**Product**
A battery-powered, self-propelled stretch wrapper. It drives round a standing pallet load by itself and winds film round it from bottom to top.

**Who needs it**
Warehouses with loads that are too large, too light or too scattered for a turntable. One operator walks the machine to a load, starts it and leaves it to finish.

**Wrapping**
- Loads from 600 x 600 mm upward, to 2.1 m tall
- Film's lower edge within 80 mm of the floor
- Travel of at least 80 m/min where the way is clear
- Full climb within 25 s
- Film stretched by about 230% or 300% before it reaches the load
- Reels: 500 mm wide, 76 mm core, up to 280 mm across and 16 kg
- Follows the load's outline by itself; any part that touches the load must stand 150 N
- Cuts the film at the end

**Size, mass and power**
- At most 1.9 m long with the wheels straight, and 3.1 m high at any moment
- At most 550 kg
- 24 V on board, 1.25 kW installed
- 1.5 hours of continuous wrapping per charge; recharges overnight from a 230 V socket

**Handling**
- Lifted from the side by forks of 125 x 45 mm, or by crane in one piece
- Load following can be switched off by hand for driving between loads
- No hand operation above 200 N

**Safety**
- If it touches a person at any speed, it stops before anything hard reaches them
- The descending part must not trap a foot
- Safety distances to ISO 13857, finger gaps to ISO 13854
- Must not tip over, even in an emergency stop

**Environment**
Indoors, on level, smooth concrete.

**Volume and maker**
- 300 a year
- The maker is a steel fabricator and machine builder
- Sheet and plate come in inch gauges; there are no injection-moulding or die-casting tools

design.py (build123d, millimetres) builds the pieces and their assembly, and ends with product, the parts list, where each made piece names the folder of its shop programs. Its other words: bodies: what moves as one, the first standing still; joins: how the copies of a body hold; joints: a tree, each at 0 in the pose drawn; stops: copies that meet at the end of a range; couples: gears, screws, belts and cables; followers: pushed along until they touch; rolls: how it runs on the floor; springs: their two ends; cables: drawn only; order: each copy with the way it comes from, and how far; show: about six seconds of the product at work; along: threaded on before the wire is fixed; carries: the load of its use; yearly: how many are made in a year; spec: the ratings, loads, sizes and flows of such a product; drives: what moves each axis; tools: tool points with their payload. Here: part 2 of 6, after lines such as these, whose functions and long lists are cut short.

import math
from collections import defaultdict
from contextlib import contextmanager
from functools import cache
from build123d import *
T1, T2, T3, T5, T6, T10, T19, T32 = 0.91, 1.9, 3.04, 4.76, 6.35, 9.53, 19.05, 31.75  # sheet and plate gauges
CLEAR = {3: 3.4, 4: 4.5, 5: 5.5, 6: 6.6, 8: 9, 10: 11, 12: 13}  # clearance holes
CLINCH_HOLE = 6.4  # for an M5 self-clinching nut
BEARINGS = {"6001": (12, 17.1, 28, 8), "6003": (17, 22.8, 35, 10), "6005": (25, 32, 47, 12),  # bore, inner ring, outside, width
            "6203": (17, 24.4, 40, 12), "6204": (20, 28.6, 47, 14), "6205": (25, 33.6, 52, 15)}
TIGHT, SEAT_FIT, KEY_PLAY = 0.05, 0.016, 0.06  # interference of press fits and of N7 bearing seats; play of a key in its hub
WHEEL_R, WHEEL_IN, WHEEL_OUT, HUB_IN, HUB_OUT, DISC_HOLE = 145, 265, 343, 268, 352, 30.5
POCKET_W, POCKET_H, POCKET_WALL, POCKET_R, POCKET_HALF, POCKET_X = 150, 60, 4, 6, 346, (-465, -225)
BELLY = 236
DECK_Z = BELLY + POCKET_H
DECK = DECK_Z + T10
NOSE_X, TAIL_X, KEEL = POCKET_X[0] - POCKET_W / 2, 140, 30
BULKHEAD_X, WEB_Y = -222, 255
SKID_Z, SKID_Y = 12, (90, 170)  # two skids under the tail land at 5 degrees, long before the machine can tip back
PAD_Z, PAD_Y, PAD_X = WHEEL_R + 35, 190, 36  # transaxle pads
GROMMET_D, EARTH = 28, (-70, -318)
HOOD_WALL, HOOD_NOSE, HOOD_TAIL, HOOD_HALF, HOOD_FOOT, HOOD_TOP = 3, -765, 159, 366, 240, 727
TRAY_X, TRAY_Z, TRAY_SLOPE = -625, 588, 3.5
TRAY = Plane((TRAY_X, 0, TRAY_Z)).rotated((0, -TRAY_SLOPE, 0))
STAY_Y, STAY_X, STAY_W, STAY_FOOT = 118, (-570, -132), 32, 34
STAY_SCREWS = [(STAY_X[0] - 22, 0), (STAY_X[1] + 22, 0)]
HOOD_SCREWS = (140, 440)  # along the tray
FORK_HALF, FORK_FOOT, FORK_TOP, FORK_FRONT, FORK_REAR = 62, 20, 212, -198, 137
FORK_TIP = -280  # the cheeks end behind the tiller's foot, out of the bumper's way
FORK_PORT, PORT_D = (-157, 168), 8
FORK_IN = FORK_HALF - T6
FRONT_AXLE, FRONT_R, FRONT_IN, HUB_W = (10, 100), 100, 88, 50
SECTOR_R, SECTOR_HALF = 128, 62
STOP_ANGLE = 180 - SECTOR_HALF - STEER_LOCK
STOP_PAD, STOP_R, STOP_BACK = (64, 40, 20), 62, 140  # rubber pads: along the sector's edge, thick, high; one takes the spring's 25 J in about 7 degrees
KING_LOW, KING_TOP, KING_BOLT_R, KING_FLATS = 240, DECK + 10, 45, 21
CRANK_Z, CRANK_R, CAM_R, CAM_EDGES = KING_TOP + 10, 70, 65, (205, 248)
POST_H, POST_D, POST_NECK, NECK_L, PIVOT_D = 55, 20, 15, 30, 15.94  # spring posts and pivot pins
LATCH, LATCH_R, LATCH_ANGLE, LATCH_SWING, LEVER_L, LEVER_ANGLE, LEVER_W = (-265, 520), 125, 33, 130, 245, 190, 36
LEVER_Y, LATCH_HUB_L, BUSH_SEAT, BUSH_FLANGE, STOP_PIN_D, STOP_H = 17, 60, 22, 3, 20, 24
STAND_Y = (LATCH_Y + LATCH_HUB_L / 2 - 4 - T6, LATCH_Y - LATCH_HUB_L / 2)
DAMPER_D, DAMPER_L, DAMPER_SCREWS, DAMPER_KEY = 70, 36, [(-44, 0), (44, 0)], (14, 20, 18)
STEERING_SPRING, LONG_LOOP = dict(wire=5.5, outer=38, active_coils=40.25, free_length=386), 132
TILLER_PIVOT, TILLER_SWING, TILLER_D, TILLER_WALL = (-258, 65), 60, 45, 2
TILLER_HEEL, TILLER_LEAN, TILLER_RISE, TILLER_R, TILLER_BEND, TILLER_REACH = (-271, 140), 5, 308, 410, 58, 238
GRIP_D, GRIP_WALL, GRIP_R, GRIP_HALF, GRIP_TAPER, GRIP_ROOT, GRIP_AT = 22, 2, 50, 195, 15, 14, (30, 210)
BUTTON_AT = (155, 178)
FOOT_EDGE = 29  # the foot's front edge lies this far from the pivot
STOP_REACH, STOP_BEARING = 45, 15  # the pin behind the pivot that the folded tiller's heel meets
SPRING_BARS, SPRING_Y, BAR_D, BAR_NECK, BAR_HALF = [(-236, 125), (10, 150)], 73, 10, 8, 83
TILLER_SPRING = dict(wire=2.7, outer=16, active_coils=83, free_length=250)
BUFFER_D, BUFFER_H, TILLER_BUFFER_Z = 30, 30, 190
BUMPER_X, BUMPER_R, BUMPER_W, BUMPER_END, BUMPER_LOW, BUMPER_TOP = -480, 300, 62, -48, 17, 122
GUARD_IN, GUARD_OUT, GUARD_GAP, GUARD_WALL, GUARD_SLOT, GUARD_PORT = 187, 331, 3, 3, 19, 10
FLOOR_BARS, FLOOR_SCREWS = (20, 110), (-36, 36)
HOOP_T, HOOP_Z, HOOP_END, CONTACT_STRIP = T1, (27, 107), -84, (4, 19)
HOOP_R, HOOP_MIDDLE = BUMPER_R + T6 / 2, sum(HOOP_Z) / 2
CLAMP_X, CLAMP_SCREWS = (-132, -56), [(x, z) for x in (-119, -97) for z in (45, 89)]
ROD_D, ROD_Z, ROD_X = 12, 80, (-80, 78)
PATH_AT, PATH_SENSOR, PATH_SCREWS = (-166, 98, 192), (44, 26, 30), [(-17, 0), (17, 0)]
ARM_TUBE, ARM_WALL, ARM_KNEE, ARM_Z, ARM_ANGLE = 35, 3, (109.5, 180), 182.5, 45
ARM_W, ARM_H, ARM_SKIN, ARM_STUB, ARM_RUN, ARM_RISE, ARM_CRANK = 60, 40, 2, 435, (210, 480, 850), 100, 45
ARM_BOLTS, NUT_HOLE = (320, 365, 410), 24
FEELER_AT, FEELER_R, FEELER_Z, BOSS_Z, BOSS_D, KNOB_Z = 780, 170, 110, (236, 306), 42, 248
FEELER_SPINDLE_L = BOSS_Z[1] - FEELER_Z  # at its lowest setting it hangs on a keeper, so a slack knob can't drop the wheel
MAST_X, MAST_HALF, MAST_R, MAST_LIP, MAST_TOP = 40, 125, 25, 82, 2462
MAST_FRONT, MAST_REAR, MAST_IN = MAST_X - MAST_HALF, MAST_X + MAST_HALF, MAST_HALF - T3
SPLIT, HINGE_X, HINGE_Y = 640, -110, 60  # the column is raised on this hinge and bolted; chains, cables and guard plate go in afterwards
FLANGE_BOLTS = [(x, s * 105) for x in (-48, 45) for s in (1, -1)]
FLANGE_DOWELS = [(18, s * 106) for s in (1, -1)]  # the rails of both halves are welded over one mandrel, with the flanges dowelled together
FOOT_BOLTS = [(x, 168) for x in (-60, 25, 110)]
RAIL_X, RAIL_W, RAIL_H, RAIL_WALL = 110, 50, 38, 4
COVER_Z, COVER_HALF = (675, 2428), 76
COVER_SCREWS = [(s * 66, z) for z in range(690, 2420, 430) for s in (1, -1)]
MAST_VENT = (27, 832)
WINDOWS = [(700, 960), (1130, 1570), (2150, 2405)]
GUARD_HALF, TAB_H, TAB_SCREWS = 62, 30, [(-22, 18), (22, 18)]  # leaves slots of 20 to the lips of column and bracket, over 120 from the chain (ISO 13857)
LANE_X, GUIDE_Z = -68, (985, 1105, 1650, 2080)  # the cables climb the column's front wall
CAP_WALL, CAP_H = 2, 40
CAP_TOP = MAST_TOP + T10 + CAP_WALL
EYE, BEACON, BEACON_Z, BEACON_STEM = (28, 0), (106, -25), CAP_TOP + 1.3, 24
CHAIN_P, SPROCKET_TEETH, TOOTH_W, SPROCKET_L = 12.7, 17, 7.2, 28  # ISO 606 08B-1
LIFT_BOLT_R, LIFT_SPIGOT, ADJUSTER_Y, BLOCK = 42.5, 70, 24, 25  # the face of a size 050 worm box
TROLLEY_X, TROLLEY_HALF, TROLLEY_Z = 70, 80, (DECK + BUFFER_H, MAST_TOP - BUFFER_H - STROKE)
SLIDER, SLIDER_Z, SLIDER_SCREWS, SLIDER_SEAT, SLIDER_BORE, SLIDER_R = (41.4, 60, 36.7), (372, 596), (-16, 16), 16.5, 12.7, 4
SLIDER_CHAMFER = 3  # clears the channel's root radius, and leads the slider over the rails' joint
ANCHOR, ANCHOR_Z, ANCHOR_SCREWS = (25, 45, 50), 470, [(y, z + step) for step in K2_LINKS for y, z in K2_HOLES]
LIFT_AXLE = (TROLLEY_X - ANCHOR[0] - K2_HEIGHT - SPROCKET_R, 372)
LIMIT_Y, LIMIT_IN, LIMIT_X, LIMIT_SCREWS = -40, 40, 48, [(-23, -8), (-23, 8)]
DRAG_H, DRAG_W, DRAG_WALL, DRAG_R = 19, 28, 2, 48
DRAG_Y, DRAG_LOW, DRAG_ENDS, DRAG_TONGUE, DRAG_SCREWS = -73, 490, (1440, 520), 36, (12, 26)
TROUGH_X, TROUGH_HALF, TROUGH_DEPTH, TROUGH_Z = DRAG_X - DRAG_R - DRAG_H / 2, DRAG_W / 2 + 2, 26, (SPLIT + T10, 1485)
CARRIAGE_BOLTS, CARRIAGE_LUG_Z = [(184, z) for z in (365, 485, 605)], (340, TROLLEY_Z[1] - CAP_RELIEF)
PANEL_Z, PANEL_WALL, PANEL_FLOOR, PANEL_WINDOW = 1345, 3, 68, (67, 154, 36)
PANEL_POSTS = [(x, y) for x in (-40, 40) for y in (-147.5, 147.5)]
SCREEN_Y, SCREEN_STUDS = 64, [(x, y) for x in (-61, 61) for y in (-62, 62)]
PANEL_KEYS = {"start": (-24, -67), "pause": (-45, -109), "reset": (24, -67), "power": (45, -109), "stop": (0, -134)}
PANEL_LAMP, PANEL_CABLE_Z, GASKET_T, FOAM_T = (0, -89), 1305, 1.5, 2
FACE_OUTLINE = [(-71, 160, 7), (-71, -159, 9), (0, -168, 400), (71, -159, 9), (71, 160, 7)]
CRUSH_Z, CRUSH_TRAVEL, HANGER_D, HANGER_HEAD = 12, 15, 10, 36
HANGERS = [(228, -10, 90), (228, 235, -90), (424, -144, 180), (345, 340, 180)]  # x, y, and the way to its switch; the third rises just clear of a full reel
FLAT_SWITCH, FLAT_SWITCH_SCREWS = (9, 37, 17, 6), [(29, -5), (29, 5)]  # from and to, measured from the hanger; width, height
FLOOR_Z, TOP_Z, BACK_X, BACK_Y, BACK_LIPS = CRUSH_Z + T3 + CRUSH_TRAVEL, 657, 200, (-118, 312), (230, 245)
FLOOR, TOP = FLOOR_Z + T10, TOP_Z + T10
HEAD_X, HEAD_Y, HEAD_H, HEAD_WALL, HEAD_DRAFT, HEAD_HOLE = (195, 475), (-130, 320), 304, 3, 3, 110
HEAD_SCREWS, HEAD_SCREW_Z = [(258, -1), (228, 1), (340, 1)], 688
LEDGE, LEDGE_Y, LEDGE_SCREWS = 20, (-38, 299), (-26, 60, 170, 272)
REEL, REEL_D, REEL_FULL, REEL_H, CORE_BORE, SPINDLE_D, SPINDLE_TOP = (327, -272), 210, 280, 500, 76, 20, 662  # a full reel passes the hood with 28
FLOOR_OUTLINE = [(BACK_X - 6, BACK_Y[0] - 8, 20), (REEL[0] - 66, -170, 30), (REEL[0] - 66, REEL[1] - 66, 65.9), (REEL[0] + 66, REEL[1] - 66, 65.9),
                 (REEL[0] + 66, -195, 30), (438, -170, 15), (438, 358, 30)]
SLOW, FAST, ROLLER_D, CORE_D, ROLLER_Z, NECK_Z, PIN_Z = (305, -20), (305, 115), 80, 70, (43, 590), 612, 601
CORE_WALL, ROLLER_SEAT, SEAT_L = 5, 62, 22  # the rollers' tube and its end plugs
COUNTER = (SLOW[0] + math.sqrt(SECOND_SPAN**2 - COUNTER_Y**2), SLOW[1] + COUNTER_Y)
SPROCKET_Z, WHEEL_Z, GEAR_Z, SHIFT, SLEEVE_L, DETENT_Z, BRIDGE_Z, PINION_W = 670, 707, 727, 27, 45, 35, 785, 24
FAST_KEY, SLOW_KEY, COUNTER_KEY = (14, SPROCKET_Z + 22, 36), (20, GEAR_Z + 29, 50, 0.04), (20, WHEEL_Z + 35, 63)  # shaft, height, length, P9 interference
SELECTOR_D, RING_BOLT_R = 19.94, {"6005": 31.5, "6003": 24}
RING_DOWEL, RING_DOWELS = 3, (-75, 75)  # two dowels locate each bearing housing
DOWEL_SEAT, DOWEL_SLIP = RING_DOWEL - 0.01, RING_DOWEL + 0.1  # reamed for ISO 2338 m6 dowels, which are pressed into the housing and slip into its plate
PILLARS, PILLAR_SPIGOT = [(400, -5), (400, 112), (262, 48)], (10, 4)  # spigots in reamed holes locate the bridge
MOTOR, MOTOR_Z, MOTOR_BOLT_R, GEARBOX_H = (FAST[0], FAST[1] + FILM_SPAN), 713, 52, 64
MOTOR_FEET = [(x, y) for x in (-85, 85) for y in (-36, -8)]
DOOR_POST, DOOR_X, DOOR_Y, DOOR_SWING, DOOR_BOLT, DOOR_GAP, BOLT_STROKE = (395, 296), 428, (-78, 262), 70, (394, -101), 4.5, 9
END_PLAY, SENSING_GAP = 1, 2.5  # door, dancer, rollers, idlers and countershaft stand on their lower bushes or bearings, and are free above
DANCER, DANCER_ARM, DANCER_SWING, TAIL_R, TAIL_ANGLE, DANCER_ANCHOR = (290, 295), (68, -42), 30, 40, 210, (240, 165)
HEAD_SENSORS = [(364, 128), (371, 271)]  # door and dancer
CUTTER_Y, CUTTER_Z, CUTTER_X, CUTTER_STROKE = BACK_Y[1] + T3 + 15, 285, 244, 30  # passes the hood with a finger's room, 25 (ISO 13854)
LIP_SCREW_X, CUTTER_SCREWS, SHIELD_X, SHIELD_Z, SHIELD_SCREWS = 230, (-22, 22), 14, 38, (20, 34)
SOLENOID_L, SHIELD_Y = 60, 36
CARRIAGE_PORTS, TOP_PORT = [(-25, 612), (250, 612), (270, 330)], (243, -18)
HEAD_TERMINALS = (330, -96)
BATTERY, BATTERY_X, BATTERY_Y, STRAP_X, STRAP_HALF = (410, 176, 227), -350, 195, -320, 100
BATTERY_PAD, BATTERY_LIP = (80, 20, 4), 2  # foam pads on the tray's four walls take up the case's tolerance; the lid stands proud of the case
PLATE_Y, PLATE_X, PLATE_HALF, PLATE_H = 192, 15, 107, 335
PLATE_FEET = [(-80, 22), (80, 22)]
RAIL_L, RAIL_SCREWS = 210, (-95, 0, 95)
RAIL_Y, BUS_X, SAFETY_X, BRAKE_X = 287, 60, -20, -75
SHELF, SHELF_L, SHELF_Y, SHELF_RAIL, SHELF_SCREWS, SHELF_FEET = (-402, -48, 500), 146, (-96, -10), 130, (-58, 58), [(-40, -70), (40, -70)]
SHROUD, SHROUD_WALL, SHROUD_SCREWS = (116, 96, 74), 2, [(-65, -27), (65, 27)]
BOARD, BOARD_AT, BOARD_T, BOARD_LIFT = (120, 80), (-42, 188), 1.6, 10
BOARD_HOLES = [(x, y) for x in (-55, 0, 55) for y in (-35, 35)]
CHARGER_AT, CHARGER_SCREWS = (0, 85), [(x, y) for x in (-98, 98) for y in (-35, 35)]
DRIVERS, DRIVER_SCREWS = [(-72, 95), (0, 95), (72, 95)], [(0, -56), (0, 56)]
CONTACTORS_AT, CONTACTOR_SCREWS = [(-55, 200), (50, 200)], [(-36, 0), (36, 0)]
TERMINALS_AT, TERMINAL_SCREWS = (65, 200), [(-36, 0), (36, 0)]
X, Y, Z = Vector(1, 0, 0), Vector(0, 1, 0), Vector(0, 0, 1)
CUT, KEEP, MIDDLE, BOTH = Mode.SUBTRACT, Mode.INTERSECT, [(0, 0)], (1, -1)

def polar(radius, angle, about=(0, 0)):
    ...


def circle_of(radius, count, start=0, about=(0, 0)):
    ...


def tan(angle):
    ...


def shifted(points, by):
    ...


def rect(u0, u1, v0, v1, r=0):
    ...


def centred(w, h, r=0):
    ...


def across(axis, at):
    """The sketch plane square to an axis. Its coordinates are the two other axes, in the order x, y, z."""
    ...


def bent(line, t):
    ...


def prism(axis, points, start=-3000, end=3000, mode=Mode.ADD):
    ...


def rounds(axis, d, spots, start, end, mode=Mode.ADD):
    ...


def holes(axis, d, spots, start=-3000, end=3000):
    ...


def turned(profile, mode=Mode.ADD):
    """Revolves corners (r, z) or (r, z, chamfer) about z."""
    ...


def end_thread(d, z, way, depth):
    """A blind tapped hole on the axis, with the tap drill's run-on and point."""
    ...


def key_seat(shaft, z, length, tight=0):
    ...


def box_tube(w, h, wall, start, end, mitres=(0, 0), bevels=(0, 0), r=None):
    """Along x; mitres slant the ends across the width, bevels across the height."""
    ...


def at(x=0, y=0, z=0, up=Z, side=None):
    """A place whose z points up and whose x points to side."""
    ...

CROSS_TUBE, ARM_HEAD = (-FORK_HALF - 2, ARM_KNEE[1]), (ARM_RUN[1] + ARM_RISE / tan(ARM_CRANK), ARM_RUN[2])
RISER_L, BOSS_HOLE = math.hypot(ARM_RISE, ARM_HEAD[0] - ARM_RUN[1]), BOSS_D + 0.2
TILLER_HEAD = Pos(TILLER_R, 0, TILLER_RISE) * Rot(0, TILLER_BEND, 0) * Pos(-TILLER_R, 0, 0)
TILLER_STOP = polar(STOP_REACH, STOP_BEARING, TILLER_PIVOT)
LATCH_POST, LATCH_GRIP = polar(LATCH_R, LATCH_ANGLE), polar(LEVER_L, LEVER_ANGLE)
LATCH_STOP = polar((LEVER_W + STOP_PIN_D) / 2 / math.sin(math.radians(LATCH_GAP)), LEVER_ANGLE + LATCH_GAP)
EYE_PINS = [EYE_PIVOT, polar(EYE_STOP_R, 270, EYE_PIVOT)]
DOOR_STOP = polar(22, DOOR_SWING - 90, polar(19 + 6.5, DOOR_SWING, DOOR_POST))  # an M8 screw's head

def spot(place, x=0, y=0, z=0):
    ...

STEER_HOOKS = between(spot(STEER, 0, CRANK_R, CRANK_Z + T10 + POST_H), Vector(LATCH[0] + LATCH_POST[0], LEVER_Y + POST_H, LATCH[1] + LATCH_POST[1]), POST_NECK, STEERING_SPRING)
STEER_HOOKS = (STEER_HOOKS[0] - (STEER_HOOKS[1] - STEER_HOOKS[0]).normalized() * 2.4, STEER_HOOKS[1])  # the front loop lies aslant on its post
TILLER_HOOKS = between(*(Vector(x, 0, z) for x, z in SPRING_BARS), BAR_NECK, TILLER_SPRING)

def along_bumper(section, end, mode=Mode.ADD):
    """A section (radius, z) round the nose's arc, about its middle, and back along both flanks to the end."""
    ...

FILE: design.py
def make_web():
    step = POCKET_X[1] + POCKET_W / 2
    with BuildPart() as web:
        prism("y", [(BULKHEAD_X + T10, KEEL), (TAIL_X - T6, KEEL), (TAIL_X - T6, DECK_Z), (step, DECK_Z), (step, BELLY), (BULKHEAD_X + T10, BELLY)], 0, T6)
        prism("y", rect(-36, 36, -50, WHEEL_R + 36, 36), mode=CUT)  # the axle comes in from below
    return web.part


def make_tail_plate():
    with BuildPart() as plate:
        prism("x", rect(-WEB_Y, WEB_Y, KEEL, DECK_Z), -T6, 0)
        for s in BOTH:
            prism("x", rect(s * SKID_Y[0], s * SKID_Y[1], SKID_Z, 2 * KEEL, 12), -T6, 0)
        prism("x", rect(180, 235, -30, 135, 25), mode=CUT)  # lets the brake lever out
    return plate.part


def make_axle_bracket():
    with BuildPart() as bracket:
        prism("y", bent([(-85, DECK_Z), (-85, PAD_Z), (85, PAD_Z), (85, DECK_Z)], T6), -30, 30)
        holes("z", CLEAR[10], [(s * PAD_X, 0) for s in BOTH])
    return bracket.part


def make_hub_cap():
    with BuildPart() as cap:
        turned([(4.5, 0), (15, 0, 0.3), (15, CAP_WALL + GASKET_T), (18, CAP_WALL + GASKET_T), (18, 6, 1.5), (4.5, 6)])
    return cap.part


def make_stop_pin():
    with BuildPart() as pin:
        rounds("z", STOP_PIN_D, MIDDLE, 0, STOP_H)
    return pin.part


def make_stop_block():
    """About the kingpin. Welded flat under the fork pocket, it backs both rubber pads."""
    length, thick, _ = STOP_PAD
    near, far = (polar(thick, STOP_ANGLE - 90, polar(r, STOP_ANGLE)) for r in (STOP_R, STOP_R + length))
    right = [near, far, (STOP_BACK, far[1] - 20, 10)]
    with BuildPart() as block:
        prism("z", right + [(x, -y, *r) for x, y, *r in right[::-1]], -T19, 0)
    return block.part


def make_stop_pad():
    length, thick, height = STOP_PAD
    with BuildPart() as pad:
        prism("z", centred(length, thick, 2), 0, height)
    return pad.part


def make_corner_lug():
    """The slot sets the switch from 22 degrees of steering, for large loads, to 36, for the smallest."""
    height = CRANK_Z + T10 / 2 - DECK
    with BuildPart() as lug:
        prism("x", [(-18, 0), (28, 0), (28, height + 15, 8), (-18, height + 15, 8)], -T6, 0)
        prism("x", shifted(centred(30, CLEAR[12], CLEAR[12] / 2), (5, height)), mode=CUT)
    return lug.part


def make_speed_lug():
    """It has no slot, so that the speed limit can't be set out of the way."""
    height = CRANK_Z + T10 / 2 - DECK
    with BuildPart() as lug:
        prism("x", [(-16, 0), (16, 0), (16, height + 15, 8), (-16, height + 15, 8)], -T6, 0)
        holes("x", CLEAR[12], [(0, height)])
    return lug.part


def make_latch_stand():
    """One carries the stop pin, the other the damper."""
    foot = DECK - LATCH[1]
    with BuildPart() as stand:
        prism("y", [(-40, foot), (40, foot), (40, -60, 30), (56, -15, 20), (56, 28, 20), (-56, 28, 20), (-56, -60, 20), (-40, -100, 30)], 0, T6)
        holes("y", 32.3, MIDDLE)
        holes("y", STOP_PIN_D + 0.3, [LATCH_STOP])
        holes("y", 6, DAMPER_SCREWS)
    return stand.part


def make_latch_hub():
    return bushed_hub(LATCH_HUB_L / 2)


def make_latch_shaft():
    """z runs from the damper's seat outward; the lever is welded on the other end."""
    lever, end = STAND_Y[1] - LEVER_Y, DAMPER_L - 0.5
    with BuildPart() as shaft:
        turned([(0, lever), (PIVOT_D / 2, lever, 0.8), (PIVOT_D / 2, BUSH_FLANGE, 0.3), (6.98, BUSH_FLANGE), (6.98, end, 0.8), (0, end)])
        end_thread(5, end, -1, 12)
        key_seat(*DAMPER_KEY)
    return shaft.part


def make_latch_lever():
    with BuildPart() as lever:
        with BuildSketch(across("y", 0)):
            for (x, z), angle in ((LATCH_POST, LATCH_ANGLE), (LATCH_GRIP, LEVER_ANGLE)):
                with Locations((x / 2, z / 2)):
                    SlotCenterToCenter(math.hypot(x, z), LEVER_W, rotation=angle)
            Circle(LEVER_W / 2 + 6)
        extrude(amount=T10)
        holes("y", 16.3, [*MIDDLE, LATCH_POST])
        holes("y", 10, [LATCH_GRIP])
    return lever.part


def make_spring_post():
    top = POST_H - NECK_L / 2 - T3
    with BuildPart() as post:
        turned([(0, -T10), (8, -T10, 1), (8, 0), (POST_D / 2, 0), (POST_D / 2, top, 0.5), (0, top)])
        end_thread(8, top, -1, 16)
    return post.part


def make_spring_sleeve():
    return spacer(8.5, POST_NECK, NECK_L)


def make_spring_keeper():
    """Wider than the bore of the spring's loop, which stays between two of them when it is slack."""
    return make_end_washer(30)


def make_battery_tray():
    long, wide = (size / 2 - BATTERY_LIP + BATTERY_PAD[2] + T2 for size in BATTERY[:2])
    with BuildPart() as tray:
        for axis, half, lip in (("x", wide, long - 12), ("y", long, wide - 12)):
            prism(axis, bent([(-half, 30), (-half, 0), (half, 0), (half, 30)], T2), -lip, lip)
    return tray.part


def make_battery_pad():
    with BuildPart() as pad:
        prism("z", centred(*BATTERY_PAD[:2], 3), 0, BATTERY_PAD[2])
    return pad.part


def make_battery_strap():
    with BuildPart() as strap:
        prism("z", centred(30, 2 * STRAP_HALF + 26, 5), 0, T6)
        holes("z", CLEAR[8], [(0, s * STRAP_HALF) for s in BOTH])
    return strap.part


def make_hood_stay():
    front, rear = STAY_X
    under = lambda x: TRAY_Z + (x - TRAY_X) * tan(TRAY_SLOPE) - HOOD_WALL * math.hypot(1, tan(TRAY_SLOPE))
    with BuildPart() as stay:
        prism("y", bent([(rear + STAY_FOOT, DECK + T6), (rear, DECK + T6), (rear, under(rear)), (front, under(front)), (front, DECK + T6), (front - STAY_FOOT, DECK + T6)], T6), -STAY_W / 2, STAY_W / 2)
        holes("z", CLEAR[6], STAY_SCREWS)
        with Locations(TRAY), Locations(*[(x, 0) for x in HOOD_SCREWS]):
            Cylinder(3, 30, mode=CUT)
    return stay.part


def electrical_plate(tapped):
    """Its face is z = 0, with y up from the deck. tapped: thread size and places."""
    with BuildPart() as plate:
        prism("x", bent([(PLATE_H, 0), (T5, 0), (T5, 34)], T5), -PLATE_HALF, PLATE_HALF)
        holes("y", CLEAR[6], PLATE_FEET)
        for d, spots in tapped:
            holes("z", d, spots)
    return plate.part


def make_control_plate():
    return electrical_plate([(4, [(x, RAIL_Y) for x in RAIL_SCREWS] + shifted(CHARGER_SCREWS, CHARGER_AT) + shifted(TERMINAL_SCREWS, TERMINALS_AT)), (3, shifted(BOARD_HOLES, BOARD_AT))])


def make_power_plate():
    drivers = [screw for place in DRIVERS for screw in shifted(DRIVER_SCREWS, place)]
    contactors = [screw for place in CONTACTORS_AT for screw in shifted(CONTACTOR_SCREWS, place)]
    return electrical_plate([(4, [(x, RAIL_Y) for x in RAIL_SCREWS] + drivers + contactors)])


def make_breaker_shelf():
    """Holds the breakers face up under the tray's hatch."""
    (_, middle, top), (back, edge) = SHELF, SHELF_Y
    with BuildPart() as shelf:
        prism("x", bent([(edge, top), (back, top), (back, DECK), (back + 40, DECK)], T3), -SHELF_L / 2, SHELF_L / 2)
        holes("z", CLEAR[6], SHELF_FEET, 0, DECK + 10)
        holes("z", 4, [(x, middle) for x in SHELF_SCREWS] + shifted(SHROUD_SCREWS, (0, middle)), top - 10, top)
    return shelf.part


def make_relay_board():
    with BuildPart() as board:
        prism("z", centred(*BOARD), 0, BOARD_T)
        holes("z", 3.2, BOARD_HOLES)
    return board.part


# ======== Steering

def make_kingpin_housing():
    _, _, outer, width = BEARINGS["6205"]
    low, top, seat = KING_LOW - DECK, KING_TOP - DECK, (outer - SEAT_FIT) / 2
    with BuildPart() as housing:
        turned([(seat, low, 0.5), (35, low, 1), (35, 0), (55, 0), (55, top, 1), (seat, top, 0.5), (seat, top - width), (23, top - width), (23, low + width), (seat, low + width)])
        holes("z", CLEAR[8], circle_of(KING_BOLT_R, 4, 45))
    return housing.part


def make_kingpin():
    """Hollow for the tiller's and bumper's wires. Two flats drive the crank."""
    neck = CRANK_Z + T10 - 0.5
    with BuildPart() as pin:
        turned([(6, FORK_TOP - T10), (15, FORK_TOP - T10, 1), (15, FORK_TOP), (22, FORK_TOP), (22, 231, 1), (16, 231), (16, KING_LOW), (12.5, KING_LOW),
                (12.5, neck, 0.5), (8.3, neck), (8.3, neck + 3), (10, neck + 3), (10, neck + 29, 1.5), (6, neck + 29)])
        for s in BOTH:
            prism("z", rect(s * KING_FLATS / 2, s * 15, -15, 15), CRANK_Z, neck, CUT)
    return pin.part


def spacer(bore, outside, length):
    with BuildPart() as ring:
        turned([(bore / 2, 0), (outside / 2, 0), (outside / 2, length, 0.3), (bore / 2, length)])
    return ring.part


def make_kingpin_spacer():
    return spacer(25.2, 32, KING_TOP - KING_LOW - 2 * BEARINGS["6205"][3])


def make_crank_spacer():
    return spacer(25.2, 32, CRANK_Z - KING_TOP)


def make_wheel_spacer():
    return spacer(20.2, 26, HUB_W - 2 * BEARINGS["6204"][3])


def make_end_washer(d=28):
    with BuildPart() as washer:
        rounds("z", d, MIDDLE, 0, T3)
        holes("z", CLEAR[8], MIDDLE)
    return washer.part


def make_crank():
    """The arm takes the spring. Once the wheels turn in by 25 degrees, the sector leaves the speed switch and covers the corner switch."""
    with BuildPart() as crank:
        with BuildSketch():
            Circle(CAM_R)
            Polygon((0, 0), *[polar(2 * CAM_R, edge) for edge in CAM_EDGES], align=None, mode=KEEP)
            Circle(26)
            with Locations((0, CRANK_R / 2)):
                SlotCenterToCenter(CRANK_R, 36, rotation=90)
            with BuildSketch(mode=CUT):
                Circle(12.6)
                Rectangle(KING_FLATS + 0.2, 30, mode=KEEP)
        extrude(amount=T10)
        holes("z", 16.3, [(0, CRANK_R)])
    return crank.part


def make_fork_cheek():
    with BuildPart() as cheek:
        prism("y", [(FORK_TIP, FORK_FOOT, 12), (124, FORK_FOOT), (124, 138, 10), (FORK_REAR, 160, 10), (FORK_REAR, FORK_TOP), (FORK_FRONT, FORK_TOP),
                    (FORK_FRONT, 172, 10), (-181, 144, 20), (-164, 90, 8), (FORK_TIP, 90, 20)], 0, T6)
        prism("y", shifted(centred(ARM_TUBE + 0.3, ARM_TUBE + 0.3, 2 * ARM_WALL), (ARM_KNEE[0], ARM_Z)), mode=CUT)
        holes("y", 25.3, [FRONT_AXLE])
        holes("y", BAR_D + 0.3, SPRING_BARS[1:])
        holes("y", CLEAR[8], [TILLER_PIVOT, TILLER_STOP])
        holes("y", PORT_D, [FORK_PORT])
    return cheek.part


def make_path_lug():
    width, height, _ = PATH_SENSOR
    root, tip, half = FORK_HALF - PATH_AT[1], width / 2 + 4, height / 2 + 2
    with BuildPart() as lug:
        prism("z", [(root, -half), (tip, -half, 5), (tip, half, 5), (root, half)], -T6, 0)
        holes("z", 4, PATH_SCREWS)
    return lug.part


def make_fork_top():
    with BuildPart() as top:
        prism("z", rect(FORK_FRONT + T10, FORK_REAR, -FORK_IN, FORK_IN), -T10, 0)
        holes("z", 30.3, MIDDLE)
    return top.part


def make_stop_plate():
    with BuildPart() as plate:
        prism("x", rect(-FORK_IN, FORK_IN, 172, BELLY - 4, 3), 0, T10)
        holes("x", 8, [(0, TILLER_BUFFER_Z)])
    return plate.part


def make_stop_sector():
    with BuildPart() as sector:
        rounds("z", 2 * SECTOR_R, MIDDLE, 0, T19)
        prism("z", [(0, 0), polar(300, 180 - SECTOR_HALF), (-300, 0), polar(300, 180 + SECTOR_HALF)], mode=KEEP)
        rounds("z", 86, MIDDLE, 0, T19)
        holes("z", 45, MIDDLE)
    return sector.part


def make_front_axle():
    end = FRONT_IN + HUB_W - 0.5
    with BuildPart() as axle:
        turned([(0, -end), (10, -end, 1), (10, -FRONT_IN), (12.5, -FRONT_IN, 0.3), (12.5, FRONT_IN, 0.3), (10, FRONT_IN), (10, end, 1), (0, end)])
        for s in BOTH:
            end_thread(8, s * end, -s, 18)
    return axle.part


def make_guard_floor():
    with BuildPart() as floor:
        rounds("z", 2 * (GUARD_OUT - 7), MIDDLE, -T5, 0)
        prism("z", rect(-400, GUARD_GAP, -400, 400), mode=CUT)
        for s in BOTH:
            prism("z", rect(-50, 85, s * (FRONT_IN - 8), s * (FRONT_IN + HUB_W + 8), 10), mode=CUT)
        holes("z", CLEAR[8], [(x, y) for x in FLOOR_BARS for y in FLOOR_SCREWS])
    return floor.part


def tapped_bar(ends, screws):
    with BuildPart() as bar:
        prism("y", centred(LEDGE, LEDGE), *ends)
        holes("z", 8, [(0, y) for y in screws])
    return bar.part


def make_floor_bar():
    return tapped_bar((-FORK_IN, FORK_IN), FLOOR_SCREWS)


def make_guide_lug():
    height = ROD_Z - FORK_FOOT
    with BuildPart() as lug:
        prism("x", [(-14, 0), (14, 0), (14, height + 15, 10), (-14, height + 15, 10)], 0, T6)
        holes("x", ROD_D + 0.3, [(0, height)])
    return lug.part


def post(d, length, thread, ends):
    """A length of bar, tapped in its upper end (1) or in both (2)."""
    with BuildPart() as bar:
        turned([(0, 0), (d / 2, 0, 0.5), (d / 2, length, 0.5), (0, length)])
        for z, way in ((length, -1), (0, 1))[:ends]:
            end_thread(thread, z, way, 2.5 * thread)
    return bar.part


def make_guard_post():
    return post(16, BUMPER_TOP - GUARD_WALL - FORK_FOOT, 6, 1)


def make_bumper_rod():
    with BuildPart() as rod:
        rounds("x", ROD_D, MIDDLE, *ROD_X)
    return rod.part


def make_bumper_clamp():
    with BuildPart() as clamp:
        prism("y", rect(*CLAMP_X, HOOP_Z[0] + 3, HOOP_Z[1] - 3, 6), -T6 / 2, T6 / 2)
        prism("y", rect(ROD_X[0], 0, ROD_Z - ROD_D / 2 - 0.1, ROD_Z + ROD_D / 2 + 0.1), mode=CUT)
        holes("y", 6, CLAMP_SCREWS)
    return clamp.part


def make_pivot_pin():
    return post(PIVOT_D, 2 * FORK_IN, 8, 2)


def bushed_hub(half):
    with BuildPart() as hub:
        turned([(BUSH_SEAT / 2, -half, 0.5), (16, -half, 0.5), (16, half, 0.5), (BUSH_SEAT / 2, half, 0.5)])
    return hub.part


def make_pivot_hub():
    return bushed_hub(FORK_IN - BUSH_FLANGE)


def make_spring_bar():
    r = BAR_D / 2
    half = [(r, SPRING_Y - 1.5), (BAR_NECK / 2, SPRING_Y - 1.5), (BAR_NECK / 2, SPRING_Y + 1.5), (r, SPRING_Y + 1.5), (r, BAR_HALF, 1), (0, BAR_HALF)]
    with BuildPart() as bar:
        turned([(x, -z, *c) for x, z, *c in half[::-1]] + half)
    return bar.part


def make_bumper_hoop():
    with BuildPart() as hoop:
        along_bumper(rect(HOOP_R, HOOP_R + HOOP_T, *HOOP_Z), HOOP_END)
        holes("y", CLEAR[6], shifted(CLAMP_SCREWS, (-BUMPER_X, 0)))
    return hoop.part


def coil(sizes, length, loops, long_loop=0):
    """A spring with an end loop about each axis named; the second may be long. The coils are drawn as a tube, and the loops to the middle of their wire."""
    outer, wire = sizes["outer"], sizes["wire"]
    bore, eye = outer - 2 * wire, (outer - wire) / 2
    extra = max(long_loop - bore, 0)
    with BuildPart() as spring:
        rounds("z", outer, MIDDLE, bore, length - bore - extra)
        holes("z", bore, MIDDLE)
        for axis, (low, high) in zip(loops, ((eye, eye), (length - eye - extra, length - eye))):
            for r, mode in ((outer / 2, Mode.ADD), (bore / 2, CUT)):
                prism(axis, rect(-r, r, low - r, high + r, r), -wire / 2, wire / 2, mode)
        prism("z", centred(2 * outer, 2 * outer), 0, length, KEEP)
    return spring.part


def make_steering_spring():
    """When it is slack, the latch's post slides in the long loop."""
    return coil(STEERING_SPRING, (STEER_HOOKS[1] - STEER_HOOKS[0]).length, "yx", LONG_LOOP)


def make_tiller_spring():
    return coil(TILLER_SPRING, (TILLER_HOOKS[1] - TILLER_HOOKS[0]).length, "yy")


def make_tiller_tube():
    with BuildPart() as tube:
        with BuildLine(Plane.XZ):
            rise = Line((0, 0), (0, TILLER_RISE))
            bend = JernArc(rise @ 1, rise % 1, TILLER_R, -TILLER_BEND)
            Line(bend @ 1, bend @ 1 + bend % 1 * TILLER_REACH)
        with BuildSketch():
            Circle(TILLER_D / 2)
            Circle(TILLER_D / 2 - TILLER_WALL, mode=CUT)
        sweep()
        with Locations(*[TILLER_HEAD * at(z=z, up=Y) for z in GRIP_AT]):
            Cylinder(GRIP_D / 2, 60, mode=CUT)
        with Locations(*[TILLER_HEAD * at(TILLER_D / 2, 0, z, X) for z in BUTTON_AT]):
            Cylinder(6, 12, mode=CUT)
    return tube.part


def make_tiller_grip():
    half = (GRIP_AT[1] - GRIP_AT[0]) / 2
    with BuildPart() as grip:
        with BuildLine():
            FilletPolyline((GRIP_ROOT, -half), (GRIP_HALF - 2 * half * tan(GRIP_TAPER), -half), (GRIP_HALF, half), (GRIP_ROOT, half), radius=GRIP_R)
        with BuildSketch(across("x", GRIP_ROOT)), Locations((-half, 0)):
            Circle(GRIP_D / 2)
            Circle(GRIP_D / 2 - GRIP_WALL, mode=CUT)
        sweep()
    return grip.part

def make_tiller_cheek():
    """The stop pin stands in a notch behind the pivot, whose lower side is the heel."""
    edge, folded = polar(FOOT_EDGE, 180 + TILLER_LEAN, TILLER_PIVOT), STOP_BEARING - TILLER_SWING
    heel = polar(8, folded - 90, TILLER_PIVOT)
    notch = [(*polar(STOP_REACH + 10, folded, heel), 2), (*polar(STOP_REACH - 13, folded, heel), 5), (-222, 61, 20), (-228, 89, 5), (-188, 89, 10)]
    with BuildPart() as cheek:
        prism("y", [(*polar(213, 90 + TILLER_LEAN, edge), 4), (*polar(-42, 90 + TILLER_LEAN, edge), 20), *notch, (-175, 104, 10), (-188, 144, 30), (-243, 224, 30), (-246, 278, 4)], 0, T6)
        holes("y", 32.3, [TILLER_PIVOT])
        holes("y", BAR_D + 0.3, SPRING_BARS[:1])
    return cheek.part


def make_tiller_pad():
    with BuildPart() as pad:
        prism("x", centred(TILLER_D, 32), -T6, 0)
    return pad.part


def make_cross_tube():
    with BuildPart() as tube:
        box_tube(ARM_TUBE, ARM_TUBE, ARM_WALL, *CROSS_TUBE, mitres=(0, -ARM_ANGLE / 2))
    return tube.part


def make_arm_stub():
    with BuildPart() as tube:
        box_tube(ARM_TUBE, ARM_TUBE, ARM_WALL, 0, ARM_STUB, mitres=(ARM_ANGLE / 2, 0))
        holes("z", CLEAR[8], [(x, 0) for x in ARM_BOLTS])
    return tube.part


def make_arm_sleeve():
    with BuildPart() as tube:
        box_tube(ARM_W, ARM_H, ARM_SKIN, *ARM_RUN[:2], bevels=(0, -ARM_CRANK / 2))
        holes("z", CLEAR[8], [(x, 0) for x in ARM_BOLTS], 0, ARM_H)
        holes("z", NUT_HOLE, [(x, 0) for x in ARM_BOLTS], -ARM_H, 0)  # the nuts bear on the stub inside
    return tube.part


def make_arm_riser():
    with BuildPart() as tube:
        box_tube(ARM_W, ARM_H, ARM_SKIN, 0, RISER_L, bevels=(ARM_CRANK / 2, ARM_CRANK / 2))
    return tube.part


def make_arm_head():
    with BuildPart() as tube:
        box_tube(ARM_W, ARM_H, ARM_SKIN, *ARM_HEAD, bevels=(-ARM_CRANK / 2, 0))
        holes("z", BOSS_HOLE, [(FEELER_AT, 0)])
    return tube.part


def make_arm_boss():
    low, top = BOSS_Z
    with BuildPart() as boss:
        turned([(12.6, low, 0.5), (BOSS_D / 2, low, 1), (BOSS_D / 2, top, 1), (12.6, top, 0.5)])
        holes("x", 8, [(0, KNOB_Z)], 0, 30)
    return boss.part


def make_feeler_spindle():
    with BuildPart() as spindle:
        turned([(0, 0.5), (10, 0.5, 1), (10, HUB_W), (12.5, HUB_W, 0.3), (12.5, FEELER_SPINDLE_L, 1), (0, FEELER_SPINDLE_L)])
        end_thread(8, 0.5, 1, 18)
        end_thread(8, FEELER_SPINDLE_L, -1, 21)
    return spindle.part


# ======== Mast and lift

def bracket_side(s):
    with BuildPart() as side:
        prism("x", [(s * y, z, r) for y, z, r in bent([(MAST_IN, SPLIT - T10), (MAST_IN, DECK), (186, DECK)], T6)], MAST_FRONT, RAIL_X + RAIL_W / 2 + 3)
        holes("z", CLEAR[10], [(x, s * y) for x, y in FOOT_BOLTS])
        if s > 0:  # the lift gearbox's spigot and screws
            holes("y", LIFT_SPIGOT + 0.4, [LIFT_AXLE])
            holes("y", CLEAR[8], circle_of(LIFT_BOLT_R, 4, 45, LIFT_AXLE))
    return side.part


def make_left_bracket():
    return bracket_side(-1)


def make_right_bracket():
    return bracket_side(1)


def make_bracket_lip():
    """Welded behind a lower rail, it carries the column's lip down to the deck."""
    with BuildPart() as lip:
        prism("y", rect(RAIL_X + RAIL_W / 2, MAST_REAR, DECK + 1, SPLIT + T10 - 1, 3), 0, T6)
    return lip.part


def mast_flange(hole, dowel):
    right = [(HINGE_X + 15, 133, 12), (145, 133), (145, MAST_IN), (62, MAST_IN, 4), (62, 90, 6), (-55, 90, 10)]
    with BuildPart() as flange:
        prism("z", right + [(x, -y, *r) for x, y, *r in right[::-1]], 0, T10)
        holes("z", hole, FLANGE_BOLTS)
        holes("z", dowel, FLANGE_DOWELS)
    return flange.part


def make_lower_flange():
    return mast_flange(10, 8)


def make_upper_flange():
    return mast_flange(CLEAR[10], 8.1)


def make_chain_guard():
    """Keeps a hand in the hood's notch off the lift chain."""
    with BuildPart() as guard:
        prism("x", [(-46, 0), (-46, -160, 10), (46, -160, 10), (46, 0)], 0, T3)
    return guard.part


def make_hinge_lug():
    with BuildPart() as lug:
        prism("y", [(-15, 14, 14), (-15, -22, 14), (24, -22), (24, -T10), (15, -T10), (15, 14, 14)], -T10 / 2, T10 / 2)
        holes("y", 10.3, MIDDLE)
    return lug.part


def rail(length):
    """Channel with its back on y = 0."""
    with BuildPart() as channel:
        prism("z", rect(-RAIL_W / 2, RAIL_W / 2, 0, RAIL_H), 0, length)
        prism("z", rect(RAIL_WALL - RAIL_W / 2, RAIL_W / 2 - RAIL_WALL, RAIL_WALL, 2 * RAIL_H), mode=CUT)
    return channel.part


def make_lower_rail():
    return rail(SPLIT - DECK - 20)


def make_upper_rail():
    return rail(MAST_TOP - SPLIT - 0.5)


def column_half(s):
    """The halves are butt welded down the middle of the front, behind the cover."""
    line = [(MAST_REAR, MAST_LIP), (MAST_REAR, MAST_HALF, MAST_R), (MAST_FRONT, MAST_HALF, MAST_R), (MAST_FRONT, 0)]
    with BuildPart() as half:
        prism("z", bent([(x, s * y, *r) for x, y, *r in line[::s]], T3), SPLIT + T10, MAST_TOP)
        for low, top in WINDOWS:
            prism("x", rect(-55, 55, low, top, 20), mode=CUT)
        holes("x", CLINCH_HOLE, COVER_SCREWS)
        if s < 0:
            holes("y", CLEAR[5], shifted(PANEL_POSTS, (MAST_X, PANEL_Z)))
            holes("y", GROMMET_D, [(MAST_X, PANEL_CABLE_Z)])
            holes("y", 5, [MAST_VENT])
    return half.part


def make_left_column():
    return column_half(-1)


def make_right_column():
    return column_half(1)


def make_mast_top():
    with BuildPart() as top:
        prism("z", shifted(centred(2 * (MAST_HALF - T2), 2 * (MAST_HALF - T2), MAST_R + 1), (MAST_X, 0)), 0, T10)
        holes("z", 12, [EYE])
        holes("z", 16, [BEACON])
        holes("z", 8, [(TROLLEY_X + T6 / 2, 0), *[(LIFT_AXLE[0], s * ADJUSTER_Y) for s in BOTH]])
        holes("z", 5, shifted(LIMIT_SCREWS, (LIMIT_X, LIMIT_Y)))
    return top.part


def make_mast_cover():
    with BuildPart() as cover:
        prism("x", rect(-COVER_HALF, COVER_HALF, *COVER_Z, 4), -T2, 0)
        holes("x", CLEAR[5], COVER_SCREWS)
    return cover.part


def make_guard_plate():
    with BuildPart() as plate:
        prism("z", bent([(-16, -GUARD_HALF), (0, -GUARD_HALF), (0, GUARD_HALF), (-16, GUARD_HALF)], T2), DECK + 2, CAP_TOP - CAP_H - 1)
        holes("x", CLEAR[5], [(y, z) for y, h in TAB_SCREWS for z in (DECK + TAB_H + h, MAST_TOP - TAB_H - h)])
    return plate.part


def make_guard_tab():
    with BuildPart() as tab:
        prism("x", [(-36, 0), (36, 0), (36, 2 * TAB_H, 5), (-36, 2 * TAB_H, 5)], -T6, 0)
        holes("x", 5, shifted(TAB_SCREWS, (0, TAB_H)))
    return tab.part


def make_cable_tab():
    """Carries the energy chain's moving end on the trolley's web."""
    with BuildPart() as tab:
        prism("x", rect(-DRAG_W / 2, DRAG_W / 2 + 20, 0, DRAG_TONGUE + 4, 3), -T5, 0)
        holes("x", 4, [(0, z) for z in DRAG_SCREWS])
    return tab.part


def make_chain_trough():
    half = TROUGH_HALF + T2
    with BuildPart() as trough:
        prism("z", bent([(TROUGH_DEPTH, half), (-T2, half), (-T2, -half), (TROUGH_DEPTH, -half)], T2), *TROUGH_Z)
        holes("x", CLEAR[4], [(0, DRAG_ENDS[0] + z) for z in DRAG_SCREWS])
    return trough.part


def make_cable_guide():
    with BuildPart() as guide:
        prism("z", [(MAST_FRONT + T3, -92), (TROUGH_X - T2, -92, 8), (TROUGH_X - T2, -11, 8), (MAST_FRONT + T3, -11)], 0, T3)
        prism("z", rect(LANE_X - 7, LANE_X + 7, -84, -15, 7), mode=CUT)
    return guide.part


def make_sensing_plate():
    with BuildPart() as plate:
        prism("y", bent([(-32, 0), (0, 0), (0, BUFFER_H + LIMIT_IN + 20)], T3), -15, 15)
        holes("z", CLEAR[5], LIMIT_SCREWS)
    return plate.part


def make_idler_axle():
    with BuildPart() as axle:
        turned([(0, -36), (8.5, -36, 1), (8.5, 36, 1), (0, 36)])
        holes("x", CLEAR[8], [(0, s * ADJUSTER_Y) for s in BOTH])
    return axle.part


def make_adjuster_block():
    with BuildPart() as block:
        prism("z", centred(BLOCK, BLOCK), 9, 37)
        holes("z", 17, MIDDLE)
        holes("x", CLEAR[8], [(0, ADJUSTER_Y)])
    return block.part


def make_sprocket_spacer():
    return spacer(17.2, 23, 3)


def make_trolley():
    rear = BACK_X - 3
    with BuildPart() as trolley:
        prism("z", bent([(rear, TROLLEY_HALF), (TROLLEY_X, TROLLEY_HALF), (TROLLEY_X, -TROLLEY_HALF), (rear, -TROLLEY_HALF)], T6), *TROLLEY_Z)
        prism("y", rect(MAST_REAR - 2 * T6, 2 * rear, CARRIAGE_LUG_Z[1], MAST_TOP, T6), mode=CUT)
        holes("y", 6, [(RAIL_X, z + step) for z in SLIDER_Z for step in SLIDER_SCREWS])
        holes("y", 6, CARRIAGE_BOLTS)
        holes("x", CLEAR[12], [(LIMIT_Y, TROLLEY_Z[0] + LIMIT_IN), (LIMIT_Y, TROLLEY_Z[1] - LIMIT_IN)])
    return trolley.part


def make_chain_anchor():
    with BuildPart() as anchor:
        prism("x", centred(*ANCHOR[1:]), -ANCHOR[0], 0)
        holes("x", 4, ANCHOR_SCREWS)
    return anchor.part


def make_slider():
    width, length, height = SLIDER
    with BuildPart() as slider:
        prism("z", centred(width, length, SLIDER_R), 0, height)
        chamfer(slider.edges().group_by(Axis.Z)[-1], SLIDER_CHAMFER)
        holes("z", CLEAR[6], [(0, y) for y in SLIDER_SCREWS])
        holes("z", SLIDER_BORE, [(0, y) for y in SLIDER_SCREWS], SLIDER_SEAT, height)
    return slider.part


def make_shim():
    with BuildPart() as shim:
        prism("z", centred(38, SLIDER[1], 4), 0, T1)
        holes("z", CLEAR[6], [(0, y) for y in SLIDER_SCREWS])
    return shim.part


def make_panel_gasket():
    half, high, corner = PANEL_WINDOW
    with BuildPart() as gasket:
        prism("z", FACE_OUTLINE, 0, FOAM_T)
        prism("z", centred(2 * half, 2 * high, corner), mode=CUT)
    return gasket.part


def make_face_plate():
    with BuildPart() as plate:
        prism("z", FACE_OUTLINE, 0, T2)
        prism("z", shifted(centred(108, 140, 3), (0, SCREEN_Y)), mode=CUT)
        holes("z", CLEAR[4], shifted(SCREEN_STUDS, (0, SCREEN_Y)))
        holes("z", 22.3, PANEL_KEYS.values())  # IEC 60947-5-1 D22
        holes("z", 12.2, [PANEL_LAMP])
    return plate.part


def make_panel_post():
    return post(10, PANEL_FLOOR + GASKET_T, 5, 1)


# ======== Carriage

def make_carriage_back():
    left, right = BACK_Y
    with BuildPart() as back:
        prism("z", bent([(BACK_LIPS[1], right), (BACK_X, right), (BACK_X, left), (BACK_LIPS[0], left)], T5), FLOOR, TOP_Z)
        holes("x", GROMMET_D, CARRIAGE_PORTS)
        prism("x", shifted(centred(110, 240, 25), (0, 460)), mode=CUT)  # lightening window between the lugs
        heights = [*(z for _, z in EYE_PINS), *(CUTTER_Z + z for z in CUTTER_SCREWS), *(CUTTER_Z + s * (SHIELD_Z + z) for z in SHIELD_SCREWS for s in BOTH)]
        holes("y", 5, [(LIP_SCREW_X, z) for z in heights], 0, 400)
    return back.part


def dancer_slot():
    """Its ends stop the dancer. Floor and top have one each, so the film can't twist one arm against the other"""
    spare = math.degrees(2 / TAIL_R)
    with BuildSketch() as slot:
        SlotArc(Edge.make_three_point_arc(*(polar(TAIL_R, TAIL_ANGLE - a, DANCER) for a in (spare, DANCER_SWING / 2, DANCER_SWING - spare))), 10)
    return slot.sketch


def make_carriage_floor():
    with BuildPart() as floor:
        prism("z", [*FLOOR_OUTLINE, (FLOOR_OUTLINE[0][0], FLOOR_OUTLINE[-1][1], 6)], 0, T10)
        holes("z", 12, [SLOW, FAST])
        holes("z", 14, [DANCER])
        holes("z", CLEAR[8], [DOOR_POST])
        holes("z", CLEAR[6], [DOOR_BOLT])
        holes("z", CLEAR[HANGER_D], [place[:2] for place in HANGERS])  # loose, so that the crush plate can tilt
        holes("z", 3, [tuple(spot(at(x, y) * Rot(0, 0, way), *screw))[:2] for x, y, way in HANGERS for screw in FLAT_SWITCH_SCREWS])
        holes("z", 8, [DOOR_STOP])
        holes("z", 30.3, [REEL])
        extrude(dancer_slot(), T10, mode=CUT)
    return floor.part


def make_crush_plate():
    """The floor's outline, with an ear under the cutter and a disc under a full reel."""
    front, right, ear = FLOOR_OUTLINE[0][0], FLOOR_OUTLINE[-1][1], CUTTER_X - SOLENOID_L
    with BuildPart() as plate:
        prism("z", [*FLOOR_OUTLINE, (ear, right, 6), (ear, BACK_Y[1] - 10, 6), (front, BACK_Y[1] - 25, 6)], 0, T3)
        rounds("z", REEL_FULL + 10, [REEL], 0, T3)
        holes("z", CLEAR[5], [place[:2] for place in HANGERS])
        holes("z", 18, [DOOR_POST, DOOR_STOP])  # clear the screws under the floor
    return plate.part


def make_plate_hanger():
    """Its shoulder rests on the floor at z = 0, and its head covers a switch."""
    foot, under = CRUSH_Z + T3 - FLOOR, FLAT_SWITCH[3] + 1
    with BuildPart() as hanger:
        turned([(0, foot), (HANGER_D / 2, foot, 0.5), (HANGER_D / 2, 0), (7.5, 0), (7.5, under), (HANGER_HEAD / 2, under), (HANGER_HEAD / 2, under + 3, 0.5), (0, under + 3)])
        end_thread(5, foot, 1, 10)
    return hanger.part


def make_carriage_lug():
    low, top = CARRIAGE_LUG_Z
    with BuildPart() as lug:
        prism("y", [(BACK_X, low), (BACK_X, top), (MAST_REAR + 4, top, 6), (MAST_REAR + 4, low, 6)], 0, T10)
        holes("y", CLEAR[6], CARRIAGE_BOLTS)
    return lug.part


def make_lug_shim():
    """Its gauge is chosen to fill the gap."""
    with BuildPart() as shim:
        prism("y", rect(MAST_REAR + 6, BACK_X - 7, *CARRIAGE_LUG_Z, 4), 0, T1)
        holes("y", CLEAR[6], CARRIAGE_BOLTS)
    return shim.part


def make_ledge():
    return tapped_bar(LEDGE_Y, LEDGE_SCREWS)


def ring_dowels(size, about=(0, 0)):
    return [polar(RING_BOLT_R[size], angle, about) for angle in RING_DOWELS]


def make_carriage_top():
    (x0, x1), (y0, y1) = HEAD_X, HEAD_Y
    with BuildPart() as top:
        prism("z", rect(x0 + 5, x1 - 5, y0 + 5, y1 - 5, 18), 0, T10)
        holes("z", 41, [SLOW, FAST])
        holes("z", CLEAR[5], [screw for roller in (SLOW, FAST) for screw in circle_of(RING_BOLT_R["6005"], 3, 0, roller)])
        holes("z", GROMMET_D, [COUNTER, TOP_PORT])
        holes("z", 5, circle_of(RING_BOLT_R["6003"], 3, 0, COUNTER))
        holes("z", CLEAR[8], [DOOR_POST, *[(BACK_X + T5 + LEDGE / 2, y) for y in LEDGE_SCREWS]])
        holes("z", DOWEL_SLIP, [*ring_dowels("6005", SLOW), *ring_dowels("6005", FAST), *ring_dowels("6003", COUNTER)])
        holes("z", PILLAR_SPIGOT[0], PILLARS)
        holes("z", CLEAR[6], [DOOR_BOLT])
        holes("z", 6, [DANCER_ANCHOR, *shifted(MOTOR_FEET, MOTOR)])
        holes("z", 14, [DANCER])
        holes("z", 12, HEAD_SENSORS)
        holes("z", 4, shifted(TERMINAL_SCREWS, HEAD_TERMINALS))
        extrude(dancer_slot(), T10, mode=CUT)
    return top.part


def make_cover_tab():
    """Its upright leans with the cover's wall, whose inside meets the plate at y = 0."""
    with BuildPart() as tab:
        prism("x", bent([(-19, 0), (0, 0), polar(32, 90 + HEAD_DRAFT)], T3), -9, 9)
        with Locations(at(0, HEAD_WALL - (HEAD_SCREW_Z - TOP) * tan(HEAD_DRAFT), HEAD_SCREW_Z - TOP, (0, 1, tan(HEAD_DRAFT)))):
            Cylinder(CLINCH_HOLE / 2, 20, mode=CUT)
    return tab.part


def bearing_ring(size, hole):
    """The plate at z = 0 closes the seat."""
    _, _, outer, width = BEARINGS[size]
    rim, seat = RING_BOLT_R[size] + 6.5, (outer - SEAT_FIT) / 2
    with BuildPart() as ring:
        turned([(seat, 0, 0.5), (rim, 0, 0.5), (rim, width + 4, 1), (seat - 3, width + 4), (seat - 3, width), (seat, width)])
        holes("z", hole, circle_of(RING_BOLT_R[size], 3))
        holes("z", DOWEL_SEAT, ring_dowels(size))
    return ring.part


def make_roller_housing():
    return bearing_ring("6005", 5)


def make_counter_housing():
    return bearing_ring("6003", CLEAR[5])


def make_roller_core():
    (low, top), seat, bore = ROLLER_Z, ROLLER_SEAT / 2, CORE_D / 2 - CORE_WALL
    with BuildPart() as core:
        turned([(seat, low, 0.5), (CORE_D / 2, low, 1), (CORE_D / 2, top, 1), (seat, top, 0.5), (seat, top - SEAT_L), (bore, top - SEAT_L), (bore, low + SEAT_L), (seat, low + SEAT_L)])
    return core.part


def make_roller_foot():
    _, _, outer, width = BEARINGS["6003"]
    seat, rim = (outer - SEAT_FIT) / 2, ROLLER_SEAT / 2 + TIGHT
    with BuildPart() as foot:
        turned([(seat, 0, 0.5), (rim, 0, 0.5), (rim, SEAT_L, 0.5), (14, SEAT_L), (14, width), (seat, width)])
    return foot.part


def make_roller_head():
    top, rim = ROLLER_Z[1], ROLLER_SEAT / 2 + TIGHT
    with BuildPart() as head:
        turned([(12.5, top - SEAT_L), (rim, top - SEAT_L, 0.5), (rim, top, 0.5), (22, top), (22, NECK_Z, 1), (12.5, NECK_Z, 0.5)])
        holes("x", 6, [(0, PIN_Z)])
    return head.part


def make_roller_sleeve():
    with BuildPart() as sleeve:
        rounds("z", ROLLER_D, MIDDLE, ROLLER_Z[0] + 2, ROLLER_Z[1] - 2)
        holes("z", CORE_D, MIDDLE)
    return sleeve.part


def make_roller_stub():
    with BuildPart() as stub:
        turned([(0, FLOOR_Z + 0.5), (6 + TIGHT / 2, FLOOR_Z + 0.5, 0.8), (6 + TIGHT / 2, FLOOR), (11, FLOOR), (11, ROLLER_Z[0]), (8.5, ROLLER_Z[0]), (8.5, ROLLER_Z[0] + 11, 0.8), (0, ROLLER_Z[0] + 11)])
    return stub.part


def journal(step, d, end):
    """Pressed and pinned in the roller; the 6005 sits under the top plate, and above the step it is d across."""
    seat = TOP_Z - BEARINGS["6005"][3] - END_PLAY
    turned([(0, NECK_Z - 42), (12.5 + TIGHT / 2, NECK_Z - 42, 1), (12.5 + TIGHT / 2, NECK_Z), (15, NECK_Z), (15, seat), (12.5, seat), (12.5, step, 0.5), (d / 2, step), (d / 2, end, 0.8), (0, end)])
    holes("x", 6, [(0, PIN_Z)])


def make_fast_journal():
    end = SPROCKET_Z + SPROCKET_L + PINION_W - 0.5
    with BuildPart() as shaft:
        journal(SPROCKET_Z, 13.96, end)
        end_thread(6, end, -1, 14)
        key_seat(*FAST_KEY)
    return shaft.part


def make_selector_shaft(grinding=0):
    end = GEAR_Z + SLEEVE_L + SHIFT
    with BuildPart() as shaft:
        journal(GEAR_Z, SELECTOR_D + grinding, end)
        end_thread(8, end, -1, 16)
        for z in (GEAR_Z + DETENT_Z, GEAR_Z + DETENT_Z + SHIFT):  # detent grooves
            turned([(9, z - 1.5), (11, z - 1.5), (11, z + 1.5), (9, z + 1.5)], CUT)
        key_seat(*SLOW_KEY)
    return shaft.part


def make_countershaft():
    low, top = TOP + 10, BRIDGE_Z + T6
    with BuildPart() as shaft:
        turned([(0, TOP), (8.5, TOP, 0.8), (8.5, low), (11, low), (11, WHEEL_Z - 8), (13, WHEEL_Z - 8, 0.5), (13, WHEEL_Z), (9.98, WHEEL_Z), (9.98, top - END_PLAY, 0.3),
                (8.5, top - END_PLAY), (8.5, top + 10, 0.8), (0, top + 10)])
        key_seat(*COUNTER_KEY)
    return shaft.part
